Hello,

We run log-handling lines at our own northern sawmills and pay for every repair. For their rebuild we need hydraulic cylinders that report their rod position, in sets of three: two of 305 mm stroke, each supplied with its electric control valve, and one of 102 mm stroke, worked by a valve already on the machine. We expect to buy 150 sets a year at about €9,000 a set.

Each cylinder gets 207 bar and 40 L/min. It must push 40 kN, pull 25 kN, and travel at 250 mm/s under light load. The rod drives a guided slide; up to 10 kg of clevis hangs on it. If control is lost at full speed, the piston must land below 100 mm/s. Position must be known to 0.1 mm as soon as power comes on. One long axis needs a full valve step within 10 ms; 50 ms suits the other. Seals should last a year, half a million strokes. We proof-test at 310 bar.

They work outdoors, IP65, from −40 to 105 °C. Each set has 140 W at 24 V DC and talks CAN through M12 plugs. A fitter must change a position sensor without losing oil, and lift any cylinder alone: 25 kg at most.

The beds stay. The rod axis lies 38.1 mm above the bed, centred in a lane 110 mm wide and 320 mm high, hoses and cables aside. Two pairs of 1/2-13 screws come up from below, 23.8 mm apart across, and 73 mm plus the stroke apart along. An 8 × 7 × 70 mm cross key, let 4 mm into the bed 15.5 mm ahead of the front pair, takes the thrust. Rod ends are 3/4-16 UNF male, 28.6 mm long; hose ports are 3/4-16 SAE; our spare valves have the ISO 4401-03 face.

We know that your cylinder shop has no honing machine and no marking laser.

**Design reasoning**

## Bore and rod from the oil we are given

A push of 40 kN at 207 bar needs 40,000 / 20.7 = 1,932 mm², a 49.6 mm bore. The next inch size, 50.8 mm, has 2,027 mm². It pushes 42.0 kN and moves at 329 mm/s on 40 L/min. A 63.5 mm bore would reach only 211 mm/s.

A 25.4 mm rod leaves 1,520 mm² for the pull: 31.5 kN. A 34.9 mm rod would leave 1,070 mm² and 22 kN, below the 25 kN asked. The thin rod must then stand the push. Fully out, 405 mm of it stands ahead of the gland's end, which counts as about 450 mm with the give at its root. Even with a free tip it buckles only at π²EI/4L² = 52 kN, and the guided slide raises that.

## Where to measure, and where to put the valve

| Choice | Option | At the brief's limits | Result |
|---|---|---|---|
| Position | Probe inside a drilled rod | A 13 mm hole leaves 1.5 mm of wall in the 16 mm cushion spear | Rejected |
| | Scale beside the cylinder | Lies among bark and ice, and needs a carriage on the slide | Rejected |
| | Marks on the rod, read without contact | Reader sits in a dry chamber outside the oil | Chosen |
| Valve | On a stand, with 2 m hoses | Each 9 mm hose adds 127 cm³ of oil to the 309 cm³ at mid-stroke, so control is softer | Rejected |
| | On the cylinder's side | Manifold and valve body alone reach 147 mm from the axis; the lane gives 55 mm | Rejected |
| | On top of the cap | 283 mm high | Chosen |
| Second long axis | Another 3.5 A servo valve | 24 × (7 + 0.3) = 175 W | Rejected |
| | 2 A proportional valve | 24 × (5.5 + 0.3) = 139 W | Chosen |

Head and cap are 76.2 mm square, which puts the axis at 38.1 mm and gives flat seats for bed and manifold. Tie rods hold them on the barrel, so our customer's workshop can open a cylinder with spanners. A welded cap would distort the finished bore.

## A rod that is its own scale

Coded rings run round the rod, so it may turn without losing its place. They follow a 10-bit sequence in 1 mm cells that repeats only after 1,023 cells; the long rod uses 355. The reader sees 13 cells at once, so it knows its place at power-on.

The seals must cross these rings half a million times a year. With no marking laser, we engrave them 0.05 mm deep, plate the rod full with hard chrome and finish it flush. The seals then run on unbroken chrome, but it is opaque and the finishing takes off its dark skin, so the marks don't show yet.

Polished chrome is a mirror, so a lamp beside the lens would show as a glaring line. Instead, two LEDs light a wide opal diffuser, and the lens looks at its reflection 2 mm right of the rod's top. That is why the reader stands 5.5 mm to the right. The lens images the rod at 0.42 : 1 on a line sensor.

## Landing softly

The piston's hub and a spear on the rod's end enter floating bronze bushes with 0.06 mm of play. The trapped oil leaves past a needle, and a check ball lets oil back for the next stroke. Full push against the head's cushion raises 207 × 50.8² / (50.8² − 28²) = 297 bar, which barrel and seals must hold. The needle can't be screwed out under pressure, because its collar meets a retainer.

## Holding 310 bar

- **Barrel:** 60 mm outside. The bore sees 31 × (30² + 25.4²) / (30² − 25.4²) = 188 MPa, against a yield of 355 MPa.
- **Tie rods:** 31 × 2,027 = 62.8 kN, or 15.7 kN each. At 60 N m each M12 rod holds about 25 kN of preload, so the joint stays shut.
- **Gland:** oil pushes it forward with 31 × 633 mm² = 19.6 kN. The reader block traps it, held by four M5 class 12.9 screws with about 8 kN each.
- **Thrust key:** 42.0 kN on 62 × 3 mm is 226 MPa on the head's steel, against a yield of about 305 MPa. The push passes 38 mm above the bed, so the mounting screws also hold a tilt of 1.6 kN·m.

## From valve to both ends

Port A goes straight down into the cap. Port B goes through a 12 × 1.5 mm tube to the head, and at 310 bar that tube sees 111 MPa, against a yield of 235 MPa. Its flat-faced fittings let it lift out sideways.

## Pieces for 150 sets a year

This volume pays for no castings or moulds, so nearly everything is cut from stock. All three cylinders share one head, gland, piston, reader block and reader.

| Pieces | Material | Process, and what it asks |
|---|---|---|
| Head, caps, reader block, manifold | steel C45 | Milled from bar; straight drilled ways |
| Barrels | S355, as drawn E355 tube | Sawn and faced; bore ground and lapped, as there is no hone |
| Piston rods | 42CrMo4 | Turned, ground, engraved, chromed |
| Tie rods | 42CrMo4 | Cut from bar, threads rolled |
| Pistons | ductile iron | Turned; hub, grooves and thread in one chucking |
| Glands, cushion bushes | phosphor bronze | Turned |
| Needles; retainers | 42CrMo4; C45 | Turned, zinc plated |
| Check springs | spring steel | Coiled |
| Reader housing, optics carrier | aluminium 6061-T6 | Milled; nickel plated, black anodised |
| Lid; diffuser | aluminium 5052-H32; opal PC | Laser cut; milled |
| Encoder board | FR4 | Etched and soldered |
| Transfer tube | mild steel S235 | Cut, sleeves brazed on, zinc plated |

We buy valves, seals, fittings, fasteners, window and lens.

## Leads and the stop button

The reader is fixed, so its cable never moves. One 3.5 mm lead carries 24 V and CAN to its M12 plug. Each valve has its own power connector. The stop button cuts the valves' supply and dumps the pump, and springs centre the spools, while the readers stay on.

## Assembly and repair

1. Fit bushes and rings to head and cap, and seat the sealed gland in the head.
2. Screw the piston onto the rod at 130 N m, pass the rod through the gland, and slide the barrel over.
3. Add cap and tie rods, then check valves and needles.
4. Screw on the reader block; its rear corners are cut away for the tie-rod nuts.
5. Fit elbow, manifold and tube, then reader and valve.

A reader comes off with four M3 screws and is changed whole, as it is sealed for life. For a new rod seal, clevis and reader block come off, and two levers lift the gland out.

## Check against the brief

- **Strokes:** met, 305 and 102 mm.
- **Pull:** met by calculation, 31.5 kN.
- **Push:** to be tested. The oil gives 42.0 kN, which leaves only 2.0 kN for seal friction and back pressure; a shortfall calls for a slightly wider bore, at most 58 mm to keep 250 mm/s.
- **Speed:** met by calculation, 329 mm/s.
- **Landing:** estimated at 80 mm/s with the needle half a turn open, but only at 0.06 mm of play. The drawn fits allow 0.102 mm, which turns the 40 mm/s of a shut needle into 40 × (0.102 / 0.06)³ = 197 mm/s. Closer fits or matched pairs must be worked out; to be tested.
- **Position to 0.1 mm:** not met as drawn. Marks under flush chrome are untried and have no contrast, on which everything rests. Before release the rod needs marks in the chrome's surface, lasered by another shop, or a reader that senses steel through chrome, and then a test. From 20 to 105 °C the scale also grows by 305 × 0.0000115 × 85 = 0.30 mm, so the processor must correct for it by a temperature sensor, which the encoder board still lacks. Each degree between board and rod still leaves 305 × 0.0000115 = 0.0035 mm, and 28 degrees would use up the whole 0.1 mm; how closely the board follows the rod has to be tested.
- **Valve step:** 2.5 mm of spool travel at 500 and 80 mm/s takes 5 and 31 ms; to be tested.
- **Power and CAN:** met at rated currents, 139 W of 140 W, so hardly anything can be added to the supply; the readers have M12 plugs, but no CAN reaches the valves, whose command has to be settled with the buyer.
- **Proof pressure, IP65, seal life:** to be tested. The piston's hub needs watching: tightening alone presses it on the rod's shoulder with 40 kN on 173 mm², or 231 MPa. Each push adds part of its 42.0 kN, and ductile iron may yield at 250 MPa, so its grade and the shoulder have to be worked out before release.
- **−40 to 105 °C:** to be tested. O-rings are bought for it; board parts, polyurethane seals and valve amplifiers need their suppliers' word.
- **10 kg clevis:** met by calculation. Centred on the rod's thread, it loads the gland with about 770 N at full reach, or 1.3 MPa, where phosphor bronze bears some 10 MPa; the guided slide must keep the push in line.
- **Lane:** met without the load-holding valves named below, whose fit is still open. The widest point is 49.4 mm from the axis, with a needle fully open; height is 283 mm.
- **Mass:** met by estimate, 18 kg with a valve and 9 kg without.
- **Bed, rod end, ports, valve face:** met, with screws 23.8 mm and 73 mm plus the stroke apart, key 15.5 mm ahead, 3/4-16 threads and ISO 4401-03 holes.
- **Sensor change without oil loss:** met, as the reader sits outside the oil.
- **Price:** not costed, which must be done before release. Stock material, shared pieces and the proportional valve serve it.

One weakness stays: there is no brake, and a centred spool leaks. Under full load a rod creeps some millimetres a second and can crush someone, so before release both manifolds must get pilot-operated check valves that pump pressure holds open and a stop shuts, and relief valves for trapped oil that warms; their fit in the 37 mm of height left, and a bleed for the oil they trap, have to be worked out. The machine's own valve must hold the short cylinder's load as well, which the buyer has to confirm. The model still lacks the pilot-operated check valves, the relief valves and their bleed, as well as readable marks and the temperature sensor.

design.py (build123d, millimetres) builds the pieces and their assembly, and ends with product, the parts list, where each made piece names the folder of its shop programs. Its other words: bodies: what moves as one, the first standing still; joins: how the copies of a body hold; joints: a tree, each at 0 in the pose drawn; stops: copies that meet at the end of a range; springs: their two ends; cables: drawn only; order: each copy with the way it comes from, and how far; show: about six seconds of the product at work; stands: false if it is held, hung or bolted down; mounted: what a wall, door or bench holds; part_of: the larger machine; yearly: how many are made in a year; spec: the ratings, loads, sizes and flows of such a product; drives: what moves each axis; tools: tool points with their payload; tolerances: datums, sizes and fits that matter, by piece. Part 1 of 3:

FILE: design.py
"""Three NFPA tie-rod hydraulic cylinders whose coded rods are read optically: two long ones with a valve on the cap, and a short plain one.

In a cylinder's own frame the origin lies on the rod's axis, in the front face of the reader block; +y runs back to the cap and z is up.
"""
import itertools
import math
from collections import namedtuple

from build123d import *


# Threads, and their tap drills
Thread = namedtuple("Thread", "d pitch drill")
M2 = Thread(2, 0.4, 1.6)
M3 = Thread(3, 0.5, 2.5)
M4 = Thread(4, 0.7, 3.3)
M5 = Thread(5, 0.8, 4.2)
M8_FINE = Thread(8, 1, 7)
M10_FINE = Thread(10, 1, 9)
M12_FINE = Thread(12, 1.25, 10.8)
M20_FINE = Thread(20, 1, 19)
M22_FINE = Thread(22, 1.5, 20.5)
UNC_1_2 = Thread(12.7, 25.4 / 13, 10.8)  # 1/2-13 UNC
UNF_3_4 = Thread(19.05, 25.4 / 16, 17.5)  # 3/4-16 UNF
UN_13_16 = Thread(20.64, 25.4 / 16, 19)  # 13/16-16 UN
M2_CLEAR, M3_CLEAR, M4_CLEAR, M5_CLEAR = 2.4, 3.4, 4.5, 5.5
M5_SINK_D, M5_SINK = 9.5, 5.5  # counterbore for an ISO 4762 head
M5_TAPPED, M5_DRILLED = 11, 14
PLUG_TAPPED, PLUG_DRILLED = 10, 11.5  # all M8 x 1 holes in steel
FIT = 0.05  # a spigot or pilot is this much under its bore
LEAD_IN = 0.5

# Ratings
BAR, FLOW = 207, 40  # working pressure; litres a minute
BORE, ROD_D = 50.8, 25.4
LONG_STROKE, SHORT_STROKE = 305, 102
PUSH = round(BAR / 10 * math.pi / 4 * BORE**2)
SPEED = round(FLOW * 1e6 / 60 / (math.pi / 4 * BORE**2))

# Head and cap
SQUARE, SQUARE_R = 76.2, 1
HALF = SQUARE / 2
HEAD_T, CAP_T = 44.5, 38.1
BARREL_EXTRA = 34.9  # the barrel is this much longer than the stroke
SPIGOT_L = 8.5
RING_CORD, RING_GROOVE_W, RING_GROOVE_DEPTH = 2, 2.65, 1.55  # all 2 mm O-rings
BARREL_RING_ID, GLAND_RING_ID = 47.5, 35
BACKUP_W = 1.5  # a back-up ring lies on the dry side of each barrel and gland O-ring that holds oil
SPIGOT_LAND = 3.2  # from the barrel's seat to the groove, which begins past the barrel's lead-in
HEAD_PORT_Y, CAP_PORT_Y = 25.5, CAP_T / 2
PORT_SPOT_D, PORT_SPOT, PORT_SEAT_D, PORT_SEAT_ANGLE = 30, 0.5, 20.6, 15  # SAE J1926-1 port, size 8
PORT_SEAT = (PORT_SEAT_D - UNF_3_4.d) / 2 / math.tan(math.radians(PORT_SEAT_ANGLE))
PORT_TAPPED, PORT_DRILLED = 15, 18
OIL_WAY = 9
MOUNT_X, MOUNT_TAPPED, MOUNT_DRILLED = 11.9, 12.7, 16  # NFPA MS4 side-tapped mounting
KEY_W, KEY_L, KEY_DEPTH, KEY_Y = 8, 70, 3.5, 10  # under the head, for the DIN 6885 A 8 x 7 x 70 key that passes push and pull to the machine

# Cushions: the piston's hub and the rod's spear enter floating bushes and trap the last oil, which leaves past a needle; a ball lets it back in
CUSHION_L, CUSHION_TAPER_L, CUSHION_TAPER = 22, 6, 0.4
Cushion = namedtuple("Cushion", "bore recess")
HEAD_CUSHION, CAP_CUSHION = Cushion(28, 35), Cushion(16, 22)
CUSHION_PLAY, PLUNGER_ROOM = 0.06, 2  # in the bush, and in the plain bore ahead of it; with the needle shut the piston lands at 40 mm/s
HUB_D, SPEAR_D = HEAD_CUSHION.bore - CUSHION_PLAY, CAP_CUSHION.bore - CUSHION_PLAY
CUSHION_BAR = round(BAR * BORE**2 / (BORE**2 - HEAD_CUSHION.bore**2))  # what the full push raises in the head's cushion
SPEAR_BORE_DEPTH = 34.5
BUSH_L, BUSH_FLOAT, BUSH_END_PLAY = 10, 0.3, 0.2  # a bush finds its plunger within this float, and the trapped oil presses it onto its seat
SNAP_T, SNAP_W, SNAP_GAP, SNAP_GROOVE_W, SNAP_GROOVE_DEPTH, SNAP_LAND = 1.2, 2, 6, 1.3, 0.6, 1.9
RECESS_DEPTH = SNAP_LAND + SNAP_GROOVE_W + BUSH_END_PLAY + BUSH_L
CUSHION_Z, CUSHION_WAY_X, CUSHION_WAY = 6.5, -20, 3  # needle above, check ball below, both in the left face
CUSHION_SEAT_X, CUSHION_SEAT_D = -18, 6
CUSHION_WAY_PAST = 1  # the way from the bore runs this far past the needle's axis
NEEDLE_TIP_D, NEEDLE_STEM_D, NEEDLE_LAND_D, NEEDLE_GROOVE_D, NEEDLE_RELIEF_D = 2.4, 3.2, 5.95, 3.6, 3.8
NEEDLE_CONE_L, NEEDLE_L, NEEDLE_OPEN = 4.5, 32, 0.4  # set half a turn open, for a landing at 80 mm/s
NEEDLE_LAND_Z, NEEDLE_GROOVE_Z, NEEDLE_GROOVE_W, NEEDLE_COLLAR_Z, NEEDLE_RELIEF_W = 6.7, 7.7, 2, 12.2, 2
NEEDLE_X = CUSHION_SEAT_X + NEEDLE_CONE_L * (CUSHION_WAY - NEEDLE_TIP_D) / (NEEDLE_STEM_D - NEEDLE_TIP_D) - NEEDLE_OPEN
NEEDLE_TAPPED, NEEDLE_DRILLED, NEEDLE_MOUTH_D, NEEDLE_LEAD_ANGLE = 8, 9.5, 7, 30
RETAINER_AF, RETAINER_HEX, RETAINER_IN = 14, 4, 8.5  # its nose stops the needle 3.5 turns from shut, with the O-ring still in its bore
RETAINER_FACE_D, RETAINER_NOSE_D, RETAINER_NOSE_L, RETAINER_RELIEF_W = 13.5, 8.5, 2, 1.5
NEEDLE_SLOT_W, NEEDLE_SLOT = 1.2, 1.5
NEEDLE_RING = (3.5, 1.5)
CHECK_BALL_D, PLUG_L = 5, 8
CHECK_SPRING_D, CHECK_SPRING_WIRE, CHECK_SPRING_FREE = 5, 0.4, 12
CHECK_BALL_X = CUSHION_SEAT_X - math.sqrt(CHECK_BALL_D**2 - CUSHION_WAY**2) / 2
CHECK_SPRING_X = CHECK_BALL_X - math.sqrt(CHECK_BALL_D**2 - (CHECK_SPRING_D - 2 * CHECK_SPRING_WIRE) ** 2) / 2
CHECK_SPRING_L = CHECK_SPRING_X + HALF - PLUG_L

# Barrel and tie rods
BARREL_D = 60
BARREL_LEAD_L, BARREL_LEAD_ANGLE = 2.5, 20  # for the piston seal and the O-rings
BARREL_LEAD = BARREL_LEAD_L * math.tan(math.radians(BARREL_LEAD_ANGLE))
TIE_SQUARE, TIE_HOLE = 52.1, 13
TIE_THREAD_L = 22
NUT_AF, NUT_H, TIE_PROUD = 18, 10.8, 1.6
TIE_AT = [(sx * TIE_SQUARE / 2, sz * TIE_SQUARE / 2) for sz in (1, -1) for sx in (1, -1)]

# Reader block
BLOCK_L = 73
RELIEF_W, RELIEF_L, RELIEF_R = 23.5, 13.5, 11  # room for the tie-rod nuts
BLOCK_SCREW_AT = [(sx * 30.5, sz * 8.3) for sz in (1, -1) for sx in (1, -1)]
BLOCK_SCREW_L = 75
CHAMBER_D, DRAIN_D = 27, 4  # the dry optical chamber
GUTTER_W, GUTTER = 12, 2  # leads the drain out to the left over the machine's bed
READER_X, READER_Y = 5.5, 26.5  # the middle of the reader, which stands to the right of the rod
VIEW_D, VIEW_DEPTH = 35, 28  # the opening under it
GASKET_SEAT_D = 40.2
WIPER_D, WIPER_L, WIPER_LIP, WIPER_PRESS = 32, 5, 2, 0.2

# Gland
GLAND_D, GLAND_NOSE, GLAND_TAIL = 38.1, 17.5, 16
GLAND_FLANGE_D, GLAND_FLANGE_T, GLAND_END_PLAY = 44, 8.5, 0.1
GLAND_RIM, PRY_W = 4, 3  # two levers lift the gland out by a groove behind the rim of its flange
GLAND_L = GLAND_NOSE + GLAND_FLANGE_T + GLAND_TAIL
GLAND_BORE, GLAND_MOUTH_D, GLAND_GROOVE_D = 25.42, 27.5, 31.8
GLAND_WIPER_Z, GLAND_WIPER_W, GLAND_SEAL_Z, GLAND_SEAL_W = 2, 4, 12, 5.5
GLAND_RING_Z, GLAND_NOSE_RING_Z = 32, 7.5  # one O-ring holds the oil in the head, the other keeps water out of the optical chamber
ROD_SEAL_H = 4.8
GLAND_POCKET_D, GLAND_POCKET_SPARE = GLAND_FLANGE_D + 0.5, 0.5

# Piston rod
ROD_GROUND_D = ROD_D - 0.08  # 25.4 f7 once it is chromed
ROD_THREAD_L, ROD_NECK_D, ROD_NECK_L, ROD_FLATS, ROD_LEAD_L = 28.6, 23.8, 10, 22.2, 3  # NFPA small male rod end
ROD_RELIEF_D, ROD_RELIEF_W, ROD_RELIEF_R, ROD_CHAMFER = 17, 3, 1, 1.5
ROD_PROJECTION = 53  # from the reader block to the tip, fully retracted
ROD_SEAT_D, ROD_SEAT_L, ROD_SEAT_R = 19.5, 12, 0.5  # in the piston's hub
ROD_THREAD_Z = ROD_SEAT_L + ROD_LEAD_L + ROD_RELIEF_W  # from the shoulder to the piston's thread
CODE_START, CODE_CELL, CODE_WINDOW = 43, 1, 13
# The marks are engraved in the steel and plated full, not lasered into the chrome: the seals run on one flush, unbroken layer of it
CODE_DEPTH, CODE_FLANK = 0.05, 0.08

# Piston
PISTON_L, PISTON_D = BARREL_EXTRA - 2 * SPIGOT_L, 50.4
BAND_Z, BAND_W, BAND_GROOVE_D, SPLIT = 9, 6.3, 47.7, 1
SEAL_Z, SEAL_W, SEAL_GROOVE_D, SEAL_RING_ID, ENERGISER_CORD = 3, 4.15, 42, 47.8, 3.5
HUB_RING_Z = 6  # from the hub's end to the groove of its O-ring
HEAD_STOP_D, CAP_STOP_D, STOP_H = 41, 30, 0.5  # raised stop faces leave the check valves open, so that oil reaches the rest of the piston
SPANNER_D, SPANNER_DEPTH, SPANNER_R = 5, 6, 18  # holes for a pin spanner

# Reader; its origin is on the block's top, over the rod's axis
FLANGE_W, FLANGE_L, FLANGE_T, FLANGE_R = 53, 51, 6, 4.5
CASE_W, CASE_L, CASE_H, CASE_R = 36, 46, 23, 2
RIB_Y, RIB_T, RIB_FOOT, RIB_SLOPE, RIB_ROOT_R = 11, 3, 8, 60, 2.6  # a gusset on each side
RIB_H = RIB_FOOT * math.tan(math.radians(RIB_SLOPE))
READER_SCREW_AT = [(READER_X + sx * 22.5, sy * 21) for sy in (1, -1) for sx in (1, -1)]
READER_SCREW_L, M3_TAPPED, M3_DRILLED = 12, 7.5, 9.5
CASE_WALL, CASE_REAR_WALL, ROOM_R = 2, 4, 3.2
ROOM_W, ROOM_L, ROOM_Y = CASE_W - 2 * CASE_WALL, CASE_L - CASE_WALL - CASE_REAR_WALL, (CASE_WALL - CASE_REAR_WALL) / 2
LID_W, LID_L, LID_T, LID_R, LID_PLAY = 34, 44, 1.5, 1.6, 0.4
PILOT_L, WINDOW_D, WINDOW_T, WINDOW_LIP_D, WINDOW_LIP_T, WINDOW_PLAY = 10, 30, 2, 27.6, 1, 0.2
BOARD_Z, BOARD_T, BOARD_GAP = 13.5, 1.6, 0.5  # line sensor and LEDs hang under the board; the rest, with the socket, is on top
BOARD_W, BOARD_L, BOARD_R = ROOM_W - 2 * BOARD_GAP, ROOM_L - 2 * BOARD_GAP, 3
LAND_W, LAND_R, LAND_INSET = 6.5, 2.5, 3.5  # two corner lands carry the board
LAND_CORNERS = ((1, 1), (-1, -1))
BOARD_SCREW_AT = [(READER_X + sx * (ROOM_W / 2 - LAND_INSET), ROOM_Y + sy * (ROOM_L / 2 - LAND_INSET)) for sx, sy in LAND_CORNERS]
BOARD_HOLE, M2_SCREW_L, M2_TAPPED, M2_DRILLED = 2.2, 5, 4, 4.7
LEAD_D, LEAD_Z = 3.5, 16.5
CORE_D, HEADER_AT, HEADER_PITCH, HEADER_RISE = 0.8, (10.8, 3), 1, 1.7  # four cores, and the mouth of their socket on the board
LOOP_X, LOOP_Y, LOOP_Z = 5.3, -1, 19  # the cores turn about this point, in a loop that lets the plug be drawn out
ENTRY_AF, ENTRY_HEX, ENTRY_DOME = 11, 3, 10  # cable gland
BUS_PLUG_D, BUS_PLUG_L = 15, 45  # IEC 61076-2-101 M12 plug

# Optics. The chrome is a mirror: the lens looks at a line of the rod 2 mm right of its top, which mirrors a wide, evenly lit diffuser
CARRIER_D, CARRIER_HEAD_D, CARRIER_TOP, CARRIER_BOTTOM = WINDOW_D + WINDOW_PLAY - FIT, 29, 13.1, -6.5
CARRIER_EAR_W, CARRIER_EAR_T, CARRIER_EAR_ROOT_R = 5.4, 2, 2.6
CARRIER_SCREW_AT = [(READER_X + 12, -16), (READER_X - 12, 14)]  # they fit one way round only
LENS_D, LENS_EDGE, LENS_SAG, LENS_Z, LENS_PLAY = 5, 1, 0.85, -0.4, 0.1  # f 8, flat face down; it shows the rod at 0.42 : 1
APERTURE_D, APERTURE_T, APERTURE_GAP, APERTURE_ROOM_D = 1.2, 0.5, 1, 3
TUNNEL_D, TUNNEL_Z = 7, 2
CHIP_X, CHIP_ROOM_W, CHIP_ROOM_L, CHIP_ROOM_Z, CHIP_ROOM_R = -0.8, 12.4, 11.6, 10.5, 1.6
LIGHT_X, LED_Y, LED_SLOT_W, LED_SLOT_L = 9, 6.75, 3.2, 20
SHAFT_D, SHAFT_X, SHAFT_R, SHAFT_TOP = 26.8, 4.5, 3.2, 9.5  # the light spreads in this shaft, walled off from the sensor
DIFFUSER_T, DIFFUSER_LAP, DIFFUSER_PLAY = 1, 0.4, 0.15

# Manifold; its origin is on its underside, below the middle of the valve
MANIFOLD_L, MANIFOLD_H = 82, 57.2
MANIFOLD_AHEAD = 10  # of the cap's port
TUBE_Z, SUPPLY_Z = 33, 27.5
FLOOR_RING_ID, FLOOR_SEAT_D = 11, 15.2  # the seat is in the cap's top
LOCATING_PIN_AT = [(12, -2.5), (-12, -2.5)]  # two spring pins stand half in the cap and guide the manifold down
LOCATING_PIN_D, LOCATING_PIN_L, LOCATING_PIN_WALL, LOCATING_HOLE_D, LOCATING_HOLE_DEPTH = 3, 12, 0.6, 3.3, 7
MANIFOLD_SCREW_AT = [(15.8, 11), (-15.8, 11), (6.5, 24.5), (-6.5, 24.5)]  # under the valve and between the tie rods
MANIFOLD_SCREW_L = 60
GAUGE_WAY, GAUGE_A_Z, GAUGE_B_Y = 4, 18, -19  # plugged gauge ports behind and on the left
VALVE_PORT_D, VALVE_PITCH, VALVE_PT_X = 7, 8.75, 10.4  # ISO 4401-03 face
VALVE_PORT_AT = {"P": (-VALVE_PT_X, 0), "T": (VALVE_PT_X, 0), "A": (0, VALVE_PITCH), "B": (0, -VALVE_PITCH)}
VALVE_SCREW_AT = [(15.5, 21.5), (-15.5, 21.5), (16.25, -19), (-16.25, -19)]
VALVE_PIN_AT, VALVE_PIN_D, VALVE_PIN_DEPTH = (-16.25, -11.5), 4, 5  # hole G, for a valve with a locating pin
VALVE_SCREW_L, VALVE_GRIP = 30, 22
VALVE_RING, VALVE_RING_SEAT_D, VALVE_RING_SEAT = (9.25, 1.78), 12.8, 1.4

# Transfer tube and its SAE J1453 face-seal fittings, size 8; with its nuts run back, the tube lifts out sideways
TUBE_D, TUBE_WALL, TUBE_EDGE = 12, 1.5, 0.3
FITTING_AF, FITTING_BORE, STUD_L, STUD_NECK_D, STUD_NECK_L = 22, 9, 11.1, 16.7, 3
PORT_RING = (16.4, 2.2)
END_THREAD_L = 12
FACE_RING, FACE_GROOVE_ID, FACE_GROOVE_D, FACE_GROOVE = (12.42, 1.78), 11.4, 16, 1.35
SLEEVE_D, SLEEVE_L, SLEEVE_FLANGE_D, SLEEVE_FLANGE_T, SLEEVE_FLOOR, BRAZE_PLAY = 15.5, 9.5, 18.9, 5, 1, 0.12
ELBOW_REACH, ELBOW_LEG_D, ELBOW_KNUCKLE_D, ELBOW_FLATS = 28, 17, 26, 24
LOCKNUT_H, WASHER_D, WASHER_T = 7, 24.6, 1.2
STRAIGHT_REACH, STRAIGHT_HEX = 27.5, 10
TUBE_NUT_AF, TUBE_NUT_ON, TUBE_NUT_L = 24, 9.5, 18.5

# Both valves; the origin is the middle of the mounting face
VALVE_W, VALVE_L, VALVE_H = 46, 76, 52
SPOOL_Z, SPOOL_D, SPOOL_NECK_D, SPOOL_L, SPOOL_TRAVEL, SPOOL_LAP, SPOOL_PLAY = 26, 12, 7, 60, 2.5, 1, 0.03
GALLERY_D, GALLERY_W, TANK_WAY_X, TANK_WAY_Z = 20, 4, 8.5, 9
END_D, END_Y, END_STUD_L = M20_FINE.d, 27.5, 8  # the spring rooms
SPRING_D, SPRING_WIRE, SPRING_L, PIN_D, PIN_IN = 11, 1.4, 16, M4.d, 5
SPRING_SEAT_Y = SPOOL_L / 2 + SPRING_L
SOCKET_FLANGE, SOCKET_FLANGE_T, SOCKET_D, SOCKET_L, SOCKET_TAIL_D, SOCKET_TAIL_L = 30, 2.5, 22.2, 18, 17, 6  # EN 175201-804, 6 + PE
SOCKET_SCREW_AT = [(sx * 11.5, sy * 11.5) for sy in (1, -1) for sx in (1, -1)]
CASE_SCREW_L, CASE_TAPPED, CASE_BASE_T = 8, 7, 3
AMP_BOARD_X, CARD_SLOT, CASE_SKIN = -5.5, 2, 3  # each amplifier's board stands in two slots of its case
WIRE_D, WIRE_WAY = 1.6, 5

# Two-solenoid valve
POLE_D, POLE_END_Y = M22_FINE.d, 114
ARMATURE_D, ARMATURE_Y, ARMATURE_L = 16, 60, 30
COIL_D, COIL_L = 45, 54
COIL_NUT_D, COIL_NUT_L, COIL_NUT_FLUTES = 35, 20, 10
COIL_PLUG_W, COIL_PLUG_L, COIL_PLUG_TOP, COIL_WIRE_Z = 20, 14, 62, 57
AMP_W, AMP_NOSE_W, AMP_TOP, AMP_BEVEL = 37, 26, 135, 4
AMP_FRONT_Y, AMP_REAR_Y, AMP_FLANK_Y = -37, 34, -29
AMP_SNOUT_Y, AMP_SNOUT_Z, AMP_SOCKET_Z, AMP_DATA_Z = -55, (63, 96, 106), 80, 118
AMP_PANEL_L, AMP_PANEL_Z, AMP_PANEL_DEPTH = 20, (66, 127), 2
AMP_RIBS, AMP_RIB_PITCH, AMP_RIB_T = 2, 7, 2
AMP_LAMP_D, AMP_LAMP_Y = 7, -43
SEAM_W, SEAM_DEPTH = 0.8, 0.5  # where an amplifier case meets what it stands on
AMP_SCREW_AT = [(sx * 19, sy * 34) for sy in (1, -1) for sx in (1, -1)]
AMP_ROOM_W, AMP_ROOM_Y = 16, (AMP_FRONT_Y + 2 * CARD_SLOT, AMP_REAR_Y - 2 * CARD_SLOT)
DATA_AF, DATA_HEX, DATA_D, DATA_L = 13, 3, 11, 10

# Voice-coil valve
DRIVE_W, DRIVE_FRONT_Y, DRIVE_Z = 50, -163, (1, 69)
DRIVE_BORE, DRIVE_BORE_Y = 42, -52
MAGNET_Y, MAGNET_L, MAGNET_GAP = -70, 56, (27, 34)
SENSOR_Y, SENSOR_L, SENSOR_D = -130, 28, 14
COIL_WAY_Y, SENSOR_WAY_Y = -62, -144  # wires rise into the case
END_CAP_T, END_BOSS_D, END_BOSS_L, END_RING_D, END_SOCKET_AF, END_SCREW_L = 4, 42, 5, 31, 12, 10
END_SCREW_AT = [(sx * 20, sy * 20) for sy in (1, -1) for sx in (1, -1)]
TOWER_W, TOWER_TOP, TOWER_REAR_Y, TOWER_STEP, TOWER_SOCKET_Z = 30, 149, -50, (-39, 112, 105), 88
TOWER_BEVEL, TOWER_R = 9, 6
CHEEK_Y, CHEEK_TOP = (-151, -57), 136
PANEL_FOOT_Y, PANEL_TOP_Y, PANEL_Z, PANEL_DEPTH = (-126, -88), (-140, -74), (79, 144), 4
SETUP_CAP_Y, SETUP_CAP_D, LAMP_Y, LAMP_D = -136, 19, -94, 7
TOWER_SCREW_AT = [(sx * 21, y) for y in (DRIVE_FRONT_Y + 4, TOWER_STEP[0] - 4) for sx in (1, -1)]
TOWER_ROOM_W, TOWER_ROOM_Y, TOWER_ROOM_TOP = TOWER_W - 2 * CASE_SKIN, (DRIVE_FRONT_Y + 2 * CARD_SLOT, TOWER_REAR_Y - 2 * CARD_SLOT), TOWER_TOP - TOWER_BEVEL

Unit = namedtuple("Unit", "name number rank colour size x y turn stroke out")
UPPER = Unit("upper", 1, 1, "White", "Long", -308, 345, -7, LONG_STROKE, 155)
MIDDLE = Unit("middle", 2, 2, "White", "Long", 0, 0, 0, LONG_STROKE, 115)
LOWER = Unit("lower", 3, 1, "Black", "Short", 235, -148, 2, SHORT_STROKE, 100)
UNITS, VALVED = (UPPER, MIDDLE, LOWER), (UPPER, MIDDLE)

# Stations along a cylinder
BARREL_Y = BLOCK_L + HEAD_T
GLAND_Y = BLOCK_L - GLAND_FLANGE_T - GLAND_NOSE
ELBOW_Y = BLOCK_L + HEAD_PORT_Y
TUBE_Y = ELBOW_Y + ELBOW_REACH + SLEEVE_FLOOR
MANIFOLD_Y = BARREL_Y + BARREL_EXTRA + LONG_STROKE + CAP_PORT_Y - MANIFOLD_AHEAD
STRAIGHT_Y = MANIFOLD_Y - MANIFOLD_L / 2 + PORT_SPOT
TUBE_L = STRAIGHT_Y - STRAIGHT_REACH - SLEEVE_FLOOR - TUBE_Y


def cap_y(stroke):
    return BARREL_Y + BARREL_EXTRA + stroke


def tie_rod_length(stroke):
    return HEAD_T + BARREL_EXTRA + stroke + CAP_T + 2 * (NUT_H + TIE_PROUD)


def rod_shoulder(stroke):
    """From the rod's tip to the shoulder that the piston's hub bears on."""
    return ROD_PROJECTION + BARREL_Y + SPIGOT_L + stroke - CUSHION_L


def code_marks(stroke):
    """From and to of each dark ring, from the rod's tip: the ones of the sequence x^10 + x^7 + 1."""
    cells = math.ceil((ROD_PROJECTION + READER_Y + stroke + CODE_WINDOW - CODE_START) / CODE_CELL)
    bits = [1, 0, 1, 1, 0, 0, 1, 1, 1, 0]
    while len(bits) < cells:
        bits.append(bits[-10] ^ bits[-7])
    marks, z = [], CODE_START
    for dark, run in itertools.groupby(bits):
        length = len(list(run)) * CODE_CELL
        if dark:
            marks.append((z, z + length))
        z += length
    return marks


def mark_section(start, stop):
    """The corners (r, z) of one engraved ring, before it is plated."""
    r = ROD_GROUND_D / 2
    return [(r, start), (r - CODE_DEPTH, start + CODE_FLANK), (r - CODE_DEPTH, stop - CODE_FLANK), (r, stop)]


STANDING = (Align.CENTER, Align.CENTER, Align.MIN)
HANGING = (Align.CENTER, Align.CENTER, Align.MAX)
UP, DOWN, REAR, FRONT, RIGHT, LEFT = Rot(0, 0, 0), Rot(180, 0, 0), Rot(-90, 0, 0), Rot(90, 0, 0), Rot(0, 90, 0), Rot(0, -90, 0)  # where a local z points


def facing(way, *points):
    return Locations(*[Pos(*point) * way for point in points])


def half_section(*corners):
    """The half section of a round piece, from corners (diameter, z)."""
    with BuildSketch(Plane.XZ) as sketch:
        Polygon(*[(d / 2, z) for d, z in corners], align=None)
    return sketch.sketch


def ring(inner, outer, z, width, mode=Mode.ADD):
    revolve(half_section((inner, z), (outer, z), (outer, z + width), (inner, z + width)), Axis.Z, mode=mode)


def boss(d, length):
    Cylinder(d / 2, length, align=STANDING)


def hole(d, depth):
    Cylinder(d / 2, depth, align=HANGING, mode=Mode.SUBTRACT)


def lead_in(d, size=LEAD_IN):
    Cone(d / 2, d / 2 + size, size, align=HANGING, mode=Mode.SUBTRACT)


def tapped(thread, depth, drilled):
    hole(thread.d, depth)
    hole(thread.drill, drilled)


def oil_port():
    """SAE J1926-1 size 8: spot face, O-ring seat and 3/4-16 UNF."""
    hole(PORT_SPOT_D, PORT_SPOT)
    with Locations((0, 0, -PORT_SPOT)):
        Cone(UNF_3_4.d / 2, PORT_SEAT_D / 2, PORT_SEAT, align=HANGING, mode=Mode.SUBTRACT)
    tapped(UNF_3_4, PORT_TAPPED, PORT_DRILLED)


def hexagon(across_flats, z, height, turn=0):
    """A hexagon along z with its corners turned off at 30 degrees."""
    corners, drop = across_flats / math.cos(math.radians(30)), across_flats * 0.06
    with BuildPart() as prism:
        with BuildSketch(Plane.XY.offset(z)):
            RegularPolygon(across_flats / 2, 6, major_radius=False, rotation=turn)
        extrude(amount=height)
        revolve(half_section((0, z), (across_flats * 0.96, z), (corners * 1.01, z + drop), (corners * 1.01, z + height - drop), (across_flats * 0.96, z + height), (0, z + height)), Axis.Z, mode=Mode.INTERSECT)
    return prism.part


def square_section():
    with BuildSketch(Plane.XZ) as section:
        RectangleRounded(SQUARE, SQUARE, SQUARE_R)
    return section.sketch


def make_spigot():
    """Centres the barrel and carries its O-ring and back-up ring."""
    d = BORE - FIT
    with BuildPart() as spigot:
        revolve(half_section((0, 0), (d, 0), (d, SPIGOT_L - LEAD_IN), (d - 2 * LEAD_IN, SPIGOT_L), (0, SPIGOT_L)), Axis.Z)
        ring(BORE - 2 * RING_GROOVE_DEPTH, BORE, SPIGOT_LAND, BACKUP_W + RING_GROOVE_W, Mode.SUBTRACT)
    return spigot.part


def bush_recess(cushion):
    """The seat of a floating bush, and the groove of its snap ring."""
    hole(cushion.recess, RECESS_DEPTH)
    lead_in(cushion.recess)
    with Locations((0, 0, -SNAP_LAND)):
        hole(cushion.recess + 2 * SNAP_GROOVE_DEPTH, SNAP_GROOVE_W)


def end_block_holes(thickness, port_y, spigot_y, spigot_way):
    """What head and cap share: tie-rod holes, mounting holes, and the ways of the cushion's needle and check ball."""
    with facing(FRONT, *[(x, 0, z) for x, z in TIE_AT]):
        hole(TIE_HOLE, thickness)
    with facing(DOWN, (MOUNT_X, port_y, -HALF), (-MOUNT_X, port_y, -HALF)):
        tapped(UNC_1_2, MOUNT_TAPPED, MOUNT_DRILLED)
    with facing(LEFT, (-HALF, port_y, CUSHION_Z)):  # the needle's cartridge, and a lead-in for its O-ring
        tapped(M10_FINE, NEEDLE_TAPPED, NEEDLE_DRILLED)
        with Locations((0, 0, -NEEDLE_DRILLED)):
            Cone(CUSHION_SEAT_D / 2, NEEDLE_MOUTH_D / 2, (NEEDLE_MOUTH_D - CUSHION_SEAT_D) / 2 / math.tan(math.radians(NEEDLE_LEAD_ANGLE)), align=HANGING, mode=Mode.SUBTRACT)
    with facing(LEFT, (-HALF, port_y, -CUSHION_Z)):  # the check ball's plug
        tapped(M8_FINE, PLUG_TAPPED, PLUG_DRILLED)
    with facing(LEFT, (-HALF, port_y, CUSHION_Z), (-HALF, port_y, -CUSHION_Z)):
        hole(CUSHION_SEAT_D, HALF + CUSHION_SEAT_X)
        hole(CUSHION_WAY, HALF)
    with facing(spigot_way, (CUSHION_WAY_X, spigot_y, CUSHION_Z), (CUSHION_WAY_X, spigot_y, -CUSHION_Z)):
        hole(CUSHION_WAY, abs(spigot_y - port_y) + CUSHION_WAY_PAST)


def make_head():
    spigot = make_spigot()
    with BuildPart() as head:
        extrude(square_section(), amount=-HEAD_T)
        with facing(REAR, (0, HEAD_T, 0)):
            add(spigot)
        with facing(FRONT, (0, 0, 0)):  # gland seat and cushion bore
            hole(GLAND_D, GLAND_TAIL + GLAND_POCKET_SPARE)
            lead_in(GLAND_D, 2 * LEAD_IN)
            hole(HEAD_CUSHION.bore + PLUNGER_ROOM, HEAD_T + SPIGOT_L)
        with facing(REAR, (0, HEAD_T + SPIGOT_L, 0)):
            bush_recess(HEAD_CUSHION)
        with BuildSketch(Plane.XY.offset(-HALF)):  # the thrust key's seat
            with Locations((0, KEY_Y)):
                SlotOverall(KEY_L, KEY_W)
        extrude(amount=KEY_DEPTH, mode=Mode.SUBTRACT)
        with facing(FRONT, *[(x, 0, z) for x, z in BLOCK_SCREW_AT]):
            tapped(M5, M5_TAPPED, M5_DRILLED)
        with facing(UP, (0, HEAD_PORT_Y, HALF)):
            oil_port()
            hole(OIL_WAY, HALF)
        end_block_holes(HEAD_T, HEAD_PORT_Y, HEAD_T + SPIGOT_L, REAR)
    return head.part


def make_cap_blank():
    spigot = make_spigot()
    with BuildPart() as cap:
        extrude(square_section(), amount=-CAP_T)
        with facing(FRONT, (0, 0, 0)):
            add(spigot)
        with facing(FRONT, (0, -SPIGOT_L, 0)):
            hole(CAP_CUSHION.bore + PLUNGER_ROOM, SPEAR_BORE_DEPTH)
            bush_recess(CAP_CUSHION)
        with facing(UP, (0, CAP_PORT_Y, HALF)):
            hole(OIL_WAY, HALF)
        end_block_holes(CAP_T, CAP_PORT_Y, -SPIGOT_L, FRONT)
    return cap.part


def make_ported_cap():
    blank = make_cap_blank()
    with BuildPart() as cap:
        add(blank)
        with facing(UP, (0, CAP_PORT_Y, HALF)):
            oil_port()
    return cap.part


def make_manifold_cap():
    blank = make_cap_blank()
    with BuildPart() as cap:
        add(blank)
        with facing(UP, *[(x, CAP_PORT_Y - MANIFOLD_AHEAD + y, HALF) for x, y in MANIFOLD_SCREW_AT]):
            tapped(M5, M5_TAPPED, M5_DRILLED)
        with facing(UP, *[(x, CAP_PORT_Y - MANIFOLD_AHEAD + y, HALF) for x, y in LOCATING_PIN_AT]):
            hole(LOCATING_PIN_D, LOCATING_PIN_L / 2)
        with facing(UP, (0, CAP_PORT_Y, HALF)):
            hole(FLOOR_SEAT_D, RING_GROOVE_DEPTH)
    return cap.part


def make_barrel(stroke):
    length, mouth = BARREL_EXTRA + stroke, BORE + 2 * BARREL_LEAD
    with BuildPart() as barrel:
        revolve(half_section((mouth, 0), (BARREL_D, 0), (BARREL_D, length), (mouth, length), (BORE, length - BARREL_LEAD_L), (BORE, BARREL_LEAD_L)), Axis.Z)
    return barrel.part


def make_long_barrel():
    return make_barrel(LONG_STROKE)


def make_short_barrel():
    return make_barrel(SHORT_STROKE)


def make_tie_rod(stroke):
    with BuildPart() as rod:
        boss(M12_FINE.d, tie_rod_length(stroke))
        chamfer(rod.edges().filter_by(GeomType.CIRCLE), LEAD_IN)
    return rod.part


def make_long_tie_rod():
    return make_tie_rod(LONG_STROKE)


def make_short_tie_rod():
    return make_tie_rod(SHORT_STROKE)


def make_rod(stroke):
    neck, relief = ROD_THREAD_L + ROD_NECK_L, ROD_THREAD_L - ROD_RELIEF_W
    shoulder = rod_shoulder(stroke)
    piston_thread, spear = shoulder + ROD_THREAD_Z, shoulder + CUSHION_L + PISTON_L
    end, thread_d = spear + CUSHION_L, UNF_3_4.d
    with BuildPart() as rod:
        revolve(half_section(
            (0, 0), (thread_d - 2 * ROD_CHAMFER, 0), (thread_d, ROD_CHAMFER), (thread_d, relief), (ROD_RELIEF_D, relief), (ROD_RELIEF_D, ROD_THREAD_L),
            (ROD_NECK_D, ROD_THREAD_L), (ROD_NECK_D, neck), (ROD_GROUND_D, neck + ROD_LEAD_L), (ROD_GROUND_D, shoulder),
            (ROD_SEAT_D - FIT, shoulder), (ROD_SEAT_D - FIT, shoulder + ROD_SEAT_L),
            (ROD_RELIEF_D, piston_thread - ROD_RELIEF_W), (ROD_RELIEF_D, piston_thread), (thread_d, piston_thread),
            (thread_d, spear - ROD_CHAMFER), (SPEAR_D, spear),
            (SPEAR_D, end - CUSHION_TAPER_L), (SPEAR_D - 2 * CUSHION_TAPER, end), (0, end)), Axis.Z)
        fillet(rod.edges().filter_by(GeomType.CIRCLE).filter_by_position(Axis.Z, shoulder - FIT, shoulder + FIT).sort_by(SortBy.RADIUS)[0], ROD_SEAT_R)
        fillet([edge for edge in rod.edges().filter_by(GeomType.CIRCLE) if abs(2 * edge.radius - ROD_RELIEF_D) < FIT], ROD_RELIEF_R)
        with BuildSketch(Plane.XY.offset(ROD_THREAD_L)):  # spanner flats
            with GridLocations(ROD_FLATS + ROD_D, 0, 2, 1):
                Rectangle(ROD_D, ROD_D)
        extrude(amount=ROD_NECK_L, mode=Mode.SUBTRACT)
        with BuildSketch(Plane.XZ):  # the position scale
            for start, stop in code_marks(stroke):
                Polygon((ROD_D, stop), *mark_section(start, stop)[::-1], (ROD_D, start), align=None)
        revolve(axis=Axis.Z, mode=Mode.SUBTRACT)
    return rod.part


def make_long_rod():
    return make_rod(LONG_STROKE)


def make_short_rod():
    return make_rod(SHORT_STROKE)


def make_cushion_bush(cushion):
    """It fits either way round."""
    with BuildPart() as bush:
        ring(cushion.bore, cushion.recess - 2 * BUSH_FLOAT, 0, BUSH_L)
        chamfer(bush.edges().filter_by(GeomType.CIRCLE).group_by(SortBy.RADIUS)[0], LEAD_IN)
    return bush.part


def make_head_bush():
    return make_cushion_bush(HEAD_CUSHION)


def make_cap_bush():
    return make_cushion_bush(CAP_CUSHION)


def make_piston():
    """z = 0 is the face that stops on the head; the hub, which is the head cushion's plunger, lies below it."""
    edge_d, rear = PISTON_D - 2 * LEAD_IN, PISTON_L - STOP_H
    with BuildPart() as piston:
        revolve(half_section((0, -CUSHION_L), (HUB_D - 2 * CUSHION_TAPER, -CUSHION_L), (HUB_D, CUSHION_TAPER_L - CUSHION_L), (HUB_D, 0),
                             (HEAD_STOP_D, 0), (HEAD_STOP_D, STOP_H), (edge_d, STOP_H), (PISTON_D, STOP_H + LEAD_IN),
                             (PISTON_D, rear - LEAD_IN), (edge_d, rear), (CAP_STOP_D, rear), (CAP_STOP_D, PISTON_L), (0, PISTON_L)), Axis.Z)
        ring(BAND_GROOVE_D, BORE, BAND_Z, BAND_W, Mode.SUBTRACT)
        ring(SEAL_GROOVE_D, BORE, SEAL_Z, SEAL_W, Mode.SUBTRACT)
        ring(0, ROD_SEAT_D + 2 * RING_GROOVE_DEPTH, HUB_RING_Z - CUSHION_L, RING_GROOVE_W, Mode.SUBTRACT)
        with facing(DOWN, (0, 0, -CUSHION_L)):
            hole(ROD_SEAT_D, ROD_THREAD_Z)
            lead_in(ROD_SEAT_D)
            hole(UNF_3_4.d, CUSHION_L + PISTON_L)
        with facing(UP, (SPANNER_R, 0, rear), (-SPANNER_R, 0, rear)):
            hole(SPANNER_D, SPANNER_DEPTH)
    return piston.part


def make_gland():
    d = GLAND_D - FIT
    with BuildPart() as gland:
        boss(d, GLAND_L)
        chamfer(gland.edges().filter_by(GeomType.CIRCLE), LEAD_IN)
        with Locations((0, 0, GLAND_NOSE)):
            boss(GLAND_FLANGE_D, GLAND_FLANGE_T)
        with facing(UP, (0, 0, GLAND_L)):
            hole(GLAND_BORE, GLAND_L)
            lead_in(GLAND_BORE)
        with facing(DOWN, (0, 0, 0)):
            hole(GLAND_MOUTH_D, GLAND_WIPER_Z)
        ring(0, GLAND_GROOVE_D, GLAND_WIPER_Z, GLAND_WIPER_W, Mode.SUBTRACT)
        ring(0, GLAND_GROOVE_D, GLAND_SEAL_Z, GLAND_SEAL_W, Mode.SUBTRACT)
        ring(GLAND_D - 2 * RING_GROOVE_DEPTH, GLAND_D, GLAND_RING_Z, BACKUP_W + RING_GROOVE_W, Mode.SUBTRACT)
        ring(GLAND_D - 2 * RING_GROOVE_DEPTH, GLAND_D, GLAND_NOSE_RING_Z, RING_GROOVE_W, Mode.SUBTRACT)
        ring(d, GLAND_FLANGE_D, GLAND_NOSE + GLAND_RIM, PRY_W, Mode.SUBTRACT)
    return gland.part


def make_reader_block():
    with BuildPart() as block:
        extrude(square_section(), amount=-BLOCK_L)
        with BuildSketch(Plane.XZ.offset(-BLOCK_L)):
            with GridLocations(SQUARE, SQUARE, 2, 2):
                RectangleRounded(2 * RELIEF_W, 2 * RELIEF_W, RELIEF_R)
        extrude(amount=RELIEF_L, mode=Mode.SUBTRACT)
        with facing(FRONT, (0, 0, 0)):
            hole(CHAMBER_D, BLOCK_L)
            hole(WIPER_D, WIPER_L)
            lead_in(WIPER_D)
        with facing(REAR, (0, BLOCK_L, 0)):  # pilots on the gland and traps its flange
            hole(GLAND_POCKET_D, GLAND_FLANGE_T + GLAND_END_PLAY)
            hole(GLAND_D, GLAND_FLANGE_T + GLAND_NOSE + GLAND_POCKET_SPARE)
        with facing(REAR, (0, BLOCK_L - GLAND_FLANGE_T - GLAND_END_PLAY, 0)):
            lead_in(GLAND_D, 2 * LEAD_IN)
        with facing(FRONT, *[(x, 0, z) for x, z in BLOCK_SCREW_AT]):
            hole(M5_SINK_D, M5_SINK)
            hole(M5_CLEAR, BLOCK_L)
        with facing(UP, (READER_X, READER_Y, HALF)):
            hole(VIEW_D, VIEW_DEPTH)
            hole(GASKET_SEAT_D, RING_GROOVE_DEPTH)
        with BuildSketch(Plane.XY.offset(-HALF)):
            with Locations((-HALF, READER_Y)):
                SlotCenterToCenter(SQUARE, GUTTER_W)
        extrude(amount=GUTTER, mode=Mode.SUBTRACT)
        with facing(DOWN, (0, READER_Y, GUTTER - HALF)):
            tapped(M8_FINE, PLUG_TAPPED, PLUG_DRILLED)
            hole(DRAIN_D, HALF - GUTTER)
        with facing(UP, *[(x, READER_Y + y, HALF) for x, y in READER_SCREW_AT]):
            tapped(M3, M3_TAPPED, M3_DRILLED)
    return block.part


def make_manifold():
    (_, a_y), (_, b_y) = VALVE_PORT_AT["A"], VALVE_PORT_AT["B"]
    with BuildPart() as manifold:
        with BuildSketch():
            RectangleRounded(SQUARE, MANIFOLD_L, SQUARE_R)
        extrude(amount=MANIFOLD_H)
        for port, way in (("P", LEFT), ("T", RIGHT)):  # pressure on the left, tank on the right
            x = VALVE_PORT_AT[port][0]
            with facing(way, (math.copysign(HALF, x), 0, SUPPLY_Z)):
                oil_port()
                hole(OIL_WAY, HALF - VALVE_PT_X + VALVE_PORT_D / 2)
            with facing(UP, (x, 0, MANIFOLD_H)):
                hole(VALVE_PORT_D, MANIFOLD_H - SUPPLY_Z)
        with facing(UP, (0, a_y, MANIFOLD_H)):  # A goes down into the cap
            hole(VALVE_PORT_D, MANIFOLD_H - GAUGE_A_Z)
        with facing(DOWN, (0, MANIFOLD_AHEAD, 0)):
            hole(OIL_WAY, GAUGE_A_Z + GAUGE_WAY)
        with facing(DOWN, *[(x, y, 0) for x, y in LOCATING_PIN_AT]):
            hole(LOCATING_HOLE_D, LOCATING_HOLE_DEPTH)
            lead_in(LOCATING_HOLE_D)
        with facing(UP, (0, b_y, MANIFOLD_H)):  # B goes forward into the transfer tube
            hole(VALVE_PORT_D, MANIFOLD_H - TUBE_Z)
        with facing(FRONT, (0, -MANIFOLD_L / 2, TUBE_Z)):
            oil_port()
            hole(OIL_WAY, MANIFOLD_L / 2 + b_y + 1)
        with facing(REAR, (0, MANIFOLD_L / 2, GAUGE_A_Z)):
            tapped(M8_FINE, PLUG_TAPPED, PLUG_DRILLED)
            hole(GAUGE_WAY, MANIFOLD_L / 2 - MANIFOLD_AHEAD)
        with facing(LEFT, (-HALF, GAUGE_B_Y, TUBE_Z)):
            tapped(M8_FINE, PLUG_TAPPED, PLUG_DRILLED)
            hole(GAUGE_WAY, HALF)
        with facing(UP, *[(x, y, MANIFOLD_H) for x, y in MANIFOLD_SCREW_AT]):
            hole(M5_SINK_D, M5_SINK)
            hole(M5_CLEAR, MANIFOLD_H)
        with facing(UP, *[(x, y, MANIFOLD_H) for x, y in VALVE_SCREW_AT]):
            tapped(M5, M5_TAPPED, M5_DRILLED)
        with facing(UP, (*VALVE_PIN_AT, MANIFOLD_H)):
            hole(VALVE_PIN_D, VALVE_PIN_DEPTH)
    return manifold.part


def make_transfer_tube():
    with BuildPart() as tube:
        ring(TUBE_D - 2 * TUBE_WALL, TUBE_D, 0, TUBE_L)
        chamfer(tube.edges().filter_by(GeomType.CIRCLE).group_by(SortBy.RADIUS)[-1], TUBE_EDGE)
    return tube.part


def make_cushion_needle():
    """Its collar, behind the O-ring, is wider than its thread and can't pass the retainer."""
    with BuildPart() as needle:
        revolve(half_section(
            (0, 0), (NEEDLE_TIP_D, 0), (NEEDLE_STEM_D, NEEDLE_CONE_L), (NEEDLE_STEM_D, NEEDLE_LAND_Z), (NEEDLE_LAND_D, NEEDLE_LAND_Z),
            (NEEDLE_LAND_D, NEEDLE_COLLAR_Z), (M5.d, NEEDLE_COLLAR_Z), (M5.d, NEEDLE_L - LEAD_IN), (M5.d - 2 * LEAD_IN, NEEDLE_L), (0, NEEDLE_L)), Axis.Z)
        ring(NEEDLE_GROOVE_D, CUSHION_SEAT_D, NEEDLE_GROOVE_Z, NEEDLE_GROOVE_W, Mode.SUBTRACT)
        ring(NEEDLE_RELIEF_D, CUSHION_SEAT_D, NEEDLE_COLLAR_Z, NEEDLE_RELIEF_W, Mode.SUBTRACT)
        with Locations((0, 0, NEEDLE_L)):
            Box(2 * M5.d, NEEDLE_SLOT_W, NEEDLE_SLOT, align=HANGING, mode=Mode.SUBTRACT)
    return needle.part


def make_needle_retainer():
    """z = 0 is the face that is screwed down on head or cap."""
    thread_start = RETAINER_NOSE_L - RETAINER_IN
    with BuildPart() as retainer:
        with BuildSketch():
            RegularPolygon(RETAINER_AF / 2, 6, major_radius=False)
        extrude(amount=RETAINER_HEX)
        revolve(half_section((0, 0), (RETAINER_FACE_D + 2 * RETAINER_HEX, 0), (RETAINER_FACE_D, RETAINER_HEX), (0, RETAINER_HEX)), Axis.Z, mode=Mode.INTERSECT)
        revolve(half_section((0, -RETAINER_IN), (RETAINER_NOSE_D, -RETAINER_IN), (RETAINER_NOSE_D, thread_start - LEAD_IN), (M10_FINE.d, thread_start + LEAD_IN),
                             (M10_FINE.d, -RETAINER_RELIEF_W), (RETAINER_NOSE_D, -RETAINER_RELIEF_W), (RETAINER_NOSE_D, 0), (0, 0)), Axis.Z)
        with facing(UP, (0, 0, RETAINER_HEX)):
            hole(M5.d, RETAINER_HEX + RETAINER_IN)
    return retainer.part


def make_check_spring():
    """The room that its coils fill, as fitted."""
    with BuildPart() as spring:
        ring(CHECK_SPRING_D - 2 * CHECK_SPRING_WIRE, CHECK_SPRING_D, 0, CHECK_SPRING_L)
    return spring.part


def reader_room():
    """The housing's inside below the board, less the two lands."""
    with BuildSketch() as room:
        with Locations((READER_X, ROOM_Y)):
            Rectangle(ROOM_W, ROOM_L)
        with Locations(*[(READER_X + sx * ROOM_W / 2, ROOM_Y + sy * ROOM_L / 2) for sx, sy in LAND_CORNERS]):
            RectangleRounded(2 * LAND_W, 2 * LAND_W, LAND_R, mode=Mode.SUBTRACT)
        on_wall = [v for v in room.vertices() if abs(v.X - READER_X) > ROOM_W / 2 - FIT or abs(v.Y - ROOM_Y) > ROOM_L / 2 - FIT]
        fillet(on_wall, ROOM_R)
    return room.sketch


def reader_outline(root=RIB_ROOT_R):
    """The case with its two gussets, from above."""
    with BuildSketch() as outline:
        with Locations((READER_X, 0)):
            RectangleRounded(CASE_W, CASE_L, CASE_R)
        with Locations((READER_X, RIB_Y)):
            Rectangle(CASE_W + 2 * RIB_FOOT, RIB_T)
        if root:
            fillet([v for v in outline.vertices() if abs(v.X - READER_X) < CASE_W / 2 + FIT and abs(v.Y - RIB_Y) < RIB_T], root)
    return outline.sketch


def make_reader_housing():
    room, outline = reader_room(), reader_outline()
    with BuildPart() as housing:
        with BuildSketch(Plane.XZ):  # the gussets' slopes
            with Locations((READER_X, FLANGE_T)):
                Trapezoid(CASE_W + 2 * RIB_FOOT, RIB_H, RIB_SLOPE, align=(Align.CENTER, Align.MIN))
        extrude(amount=CASE_L, both=True)
        extrude(outline, amount=CASE_H, mode=Mode.INTERSECT)
        with BuildSketch():
            with Locations((READER_X, 0)):
                RectangleRounded(FLANGE_W, FLANGE_L, FLANGE_R)
        extrude(amount=FLANGE_T)
        with BuildSketch():
            with Locations((READER_X, 0)):
                RectangleRounded(CASE_W, CASE_L, CASE_R)
        extrude(amount=CASE_H)
        d = VIEW_D - FIT  # pilot in the reader block
        with Locations((READER_X, 0, 0)):
            Cylinder(d / 2, PILOT_L, align=HANGING)
        chamfer(housing.edges().sort_by(Axis.Z)[0], LEAD_IN)
        extrude(room.moved(Pos(0, 0, FLANGE_T)), amount=CASE_H, mode=Mode.SUBTRACT)
        with BuildSketch(Plane.XY.offset(BOARD_Z)):
            with Locations((READER_X, ROOM_Y)):
                RectangleRounded(ROOM_W, ROOM_L, ROOM_R)
        extrude(amount=CASE_H, mode=Mode.SUBTRACT)
        with BuildSketch(Plane.XY.offset(CASE_H - LID_T)):
            with Locations((READER_X, 0)):
                RectangleRounded(LID_W + LID_PLAY, LID_L + LID_PLAY, LID_R)
        extrude(amount=LID_T, mode=Mode.SUBTRACT)
        with facing(UP, (READER_X, 0, FLANGE_T)):  # seat of window and carrier
            hole(WINDOW_D + WINDOW_PLAY, FLANGE_T + PILOT_L - WINDOW_LIP_T)
            hole(WINDOW_LIP_D, FLANGE_T + PILOT_L)
        with facing(UP, *[(x, y, FLANGE_T) for x, y in READER_SCREW_AT]):
            hole(M3_CLEAR, FLANGE_T)
        with facing(UP, *[(x, y, BOARD_Z) for x, y in BOARD_SCREW_AT], *[(x, y, FLANGE_T) for x, y in CARRIER_SCREW_AT]):
            tapped(M2, M2_TAPPED, M2_DRILLED)
        with facing(REAR, (READER_X, CASE_L / 2, LEAD_Z)):
            hole(M8_FINE.d, CASE_REAR_WALL)
    return housing.part


def make_reader_lid():
    with BuildPart() as lid:
        with BuildSketch():
            RectangleRounded(LID_W, LID_L, LID_R)
        extrude(amount=LID_T)
    return lid.part


def carrier_outline(root=CARRIER_EAR_ROOT_R):
    """The carrier with its two ears, from above."""
    with BuildSketch() as outline:
        with Locations((READER_X, 0)):
            Circle(CARRIER_HEAD_D / 2)
        for x, y in CARRIER_SCREW_AT:
            SlotCenterPoint(((READER_X + x) / 2, y / 2), (x, y), CARRIER_EAR_W)
        if root:
            fillet([v for v in outline.vertices() if abs(math.hypot(v.X - READER_X, v.Y) - CARRIER_HEAD_D / 2) < FIT and abs(v.Y) > CARRIER_EAR_W], root)
    return outline.sketch

def shaft_outline(grow=0):
    """The light shaft from above: what lies right of the lens in a circle about the window's middle."""
    with BuildSketch() as outline:
        with Locations((READER_X, 0)):
            Circle(SHAFT_D / 2 + grow)
        with Locations((SHAFT_X - grow, 0)):
            Rectangle(SHAFT_D, 2 * SHAFT_D, align=(Align.MAX, Align.CENTER), mode=Mode.SUBTRACT)
        fillet(outline.vertices().group_by(Axis.X)[0], SHAFT_R + grow)
    return outline.sketch


def make_optics_carrier():
    """Holds lens and diffuser between window and board, and walls the line sensor off from the LEDs."""
    outline, shaft, diffuser_seat = carrier_outline(), shaft_outline(), shaft_outline(DIFFUSER_LAP + DIFFUSER_PLAY)
    with BuildPart() as carrier:
        with Locations((READER_X, 0, CARRIER_BOTTOM)):
            boss(CARRIER_D, FLANGE_T - CARRIER_BOTTOM)
            boss(CARRIER_HEAD_D, CARRIER_TOP - CARRIER_BOTTOM)
        chamfer(carrier.edges().sort_by(Axis.Z)[0], LEAD_IN)
        extrude(outline.moved(Pos(0, 0, FLANGE_T)), amount=CARRIER_EAR_T)
        with facing(UP, *[(x, y, FLANGE_T + CARRIER_EAR_T) for x, y in CARRIER_SCREW_AT]):
            hole(M2_CLEAR, CARRIER_EAR_T)
        with BuildSketch(Plane.XY.offset(CARRIER_TOP)):
            with Locations((CHIP_X, 0)):
                RectangleRounded(CHIP_ROOM_W, CHIP_ROOM_L, CHIP_ROOM_R)
        extrude(amount=CHIP_ROOM_Z - CARRIER_TOP, mode=Mode.SUBTRACT)
        with facing(UP, (0, 0, CARRIER_TOP)):  # the light's way up to the line sensor
            hole(TUNNEL_D, CARRIER_TOP - TUNNEL_Z)
            hole(LENS_D + LENS_PLAY, CARRIER_TOP - LENS_Z)
            hole(APERTURE_ROOM_D, CARRIER_TOP - LENS_Z + APERTURE_GAP)
            hole(APERTURE_D, CARRIER_TOP - CARRIER_BOTTOM)
        with facing(DOWN, (0, 0, CARRIER_BOTTOM)):
            hole(LENS_D + LENS_PLAY, LENS_Z - APERTURE_GAP - APERTURE_T - CARRIER_BOTTOM)
        with BuildSketch(Plane.XY.offset(CARRIER_TOP)):  # its way down from the LEDs
            with Locations((LIGHT_X, 0)):
                SlotOverall(LED_SLOT_L, LED_SLOT_W, rotation=90)
        extrude(amount=SHAFT_TOP - CARRIER_TOP, mode=Mode.SUBTRACT)
        extrude(shaft.moved(Pos(0, 0, CARRIER_BOTTOM)), amount=SHAFT_TOP - CARRIER_BOTTOM, mode=Mode.SUBTRACT)
        extrude(diffuser_seat.moved(Pos(0, 0, CARRIER_BOTTOM)), amount=DIFFUSER_T, mode=Mode.SUBTRACT)
    return carrier.part


def make_diffuser():
    """Opal sheet, in the reader's frame."""
    outline = shaft_outline(DIFFUSER_LAP)
    with BuildPart() as diffuser:
        extrude(outline, amount=DIFFUSER_T)
    return diffuser.part


def make_reader_board():
    """In the reader's frame."""
    with BuildPart() as board:
        with BuildSketch():
            with Locations((READER_X, ROOM_Y)):
                RectangleRounded(BOARD_W, BOARD_L, BOARD_R)
            with Locations(*BOARD_SCREW_AT):
                Circle(BOARD_HOLE / 2, mode=Mode.SUBTRACT)
        extrude(amount=BOARD_T)
    return board.part


# Bought: fasteners, seals and optics
def make_cap_screw(thread, length):
    head_d, key = {3: (5.5, 2.5), 4: (7, 3), 5: (8.5, 4)}[thread.d]
    with BuildPart() as screw:
        boss(head_d, thread.d)
        chamfer(screw.edges().sort_by(Axis.Z)[-1], thread.d * 0.08)
        Cylinder(thread.d / 2, length, align=HANGING)
        chamfer(screw.edges().sort_by(Axis.Z)[0], thread.d * 0.12)
        with BuildSketch(Plane.XY.offset(thread.d)):
            RegularPolygon(key / 2, 6, major_radius=False)
        extrude(amount=-0.55 * thread.d, mode=Mode.SUBTRACT)
    return screw.part


def make_pan_screw():
    with BuildPart() as screw:
        boss(4, 1.6)
        fillet(screw.edges().sort_by(Axis.Z)[-1], 0.8)
        Cylinder(M2.d / 2, M2_SCREW_L, align=HANGING)
        with BuildSketch(Plane.XY.offset(1.6)):
            Rectangle(2, 0.5)
            Rectangle(0.5, 2)
        extrude(amount=-1, mode=Mode.SUBTRACT)
    return screw.part


def make_nut(thread, across_flats, height):
    blank = hexagon(across_flats, 0, height)
    with BuildPart() as nut:
        add(blank)
        with facing(UP, (0, 0, height)):
            hole(thread.d, height)
    return nut.part


def make_port_plug():
    with BuildPart() as plug:
        Cylinder(M8_FINE.d / 2, PLUG_L, align=HANGING)
        chamfer(plug.edges().filter_by(GeomType.CIRCLE), LEAD_IN)
        with BuildSketch():
            RegularPolygon(2, 6, major_radius=False)
        extrude(amount=-PLUG_L / 2, mode=Mode.SUBTRACT)
    return plug.part


def make_check_ball():
    with BuildPart() as ball:
        Sphere(CHECK_BALL_D / 2)
    return ball.part


def make_o_ring(bore, cord):
    with BuildPart() as o_ring:
        Torus((bore + cord) / 2, cord / 2)
    return o_ring.part


def make_plain_ring(inner, outer, width):
    with BuildPart() as plain:
        ring(inner, outer, 0, width)
    return plain.part


def make_split_ring(inner, outer, width, gap=SPLIT):
    with BuildPart() as split:
        ring(inner, outer, 0, width)
        Box(outer, gap, width, align=(Align.MIN, Align.CENTER, Align.MIN), mode=Mode.SUBTRACT)
    return split.part


def make_snap_ring(cushion):
    outer = cushion.recess + 2 * SNAP_GROOVE_DEPTH
    return make_split_ring(outer - 2 * SNAP_W, outer, SNAP_T, SNAP_GAP)


def make_spring_pin():
    with BuildPart() as pin:
        Cylinder(LOCATING_PIN_D / 2, LOCATING_PIN_L)
        chamfer(pin.edges().filter_by(GeomType.CIRCLE), LOCATING_PIN_WALL / 2)
        Cylinder(LOCATING_PIN_D / 2 - LOCATING_PIN_WALL, LOCATING_PIN_L, mode=Mode.SUBTRACT)
        Box(LOCATING_PIN_D, 0.4, LOCATING_PIN_L, align=(Align.MIN, Align.CENTER, Align.CENTER), mode=Mode.SUBTRACT)
    return pin.part


def make_rod_seal():
    """A U-cup in its free shape: its heel lies on z = 0 and its lips open to the oil."""
    d, outer, h = ROD_GROUND_D, GLAND_GROOVE_D, ROD_SEAL_H
    middle = (d + outer) / 2
    with BuildPart() as seal:
        revolve(half_section((d + 0.3, 0), (outer - 0.3, 0), (outer - 0.3, 0.4 * h), (outer + 0.6, 0.8 * h), (outer - 0.8, h), (middle + 1.2, h),
                             (middle, 0.55 * h), (middle - 1.2, h), (d + 0.8, h), (d - 0.6, 0.8 * h), (d + 0.3, 0.4 * h)), Axis.Z)
    return seal.part
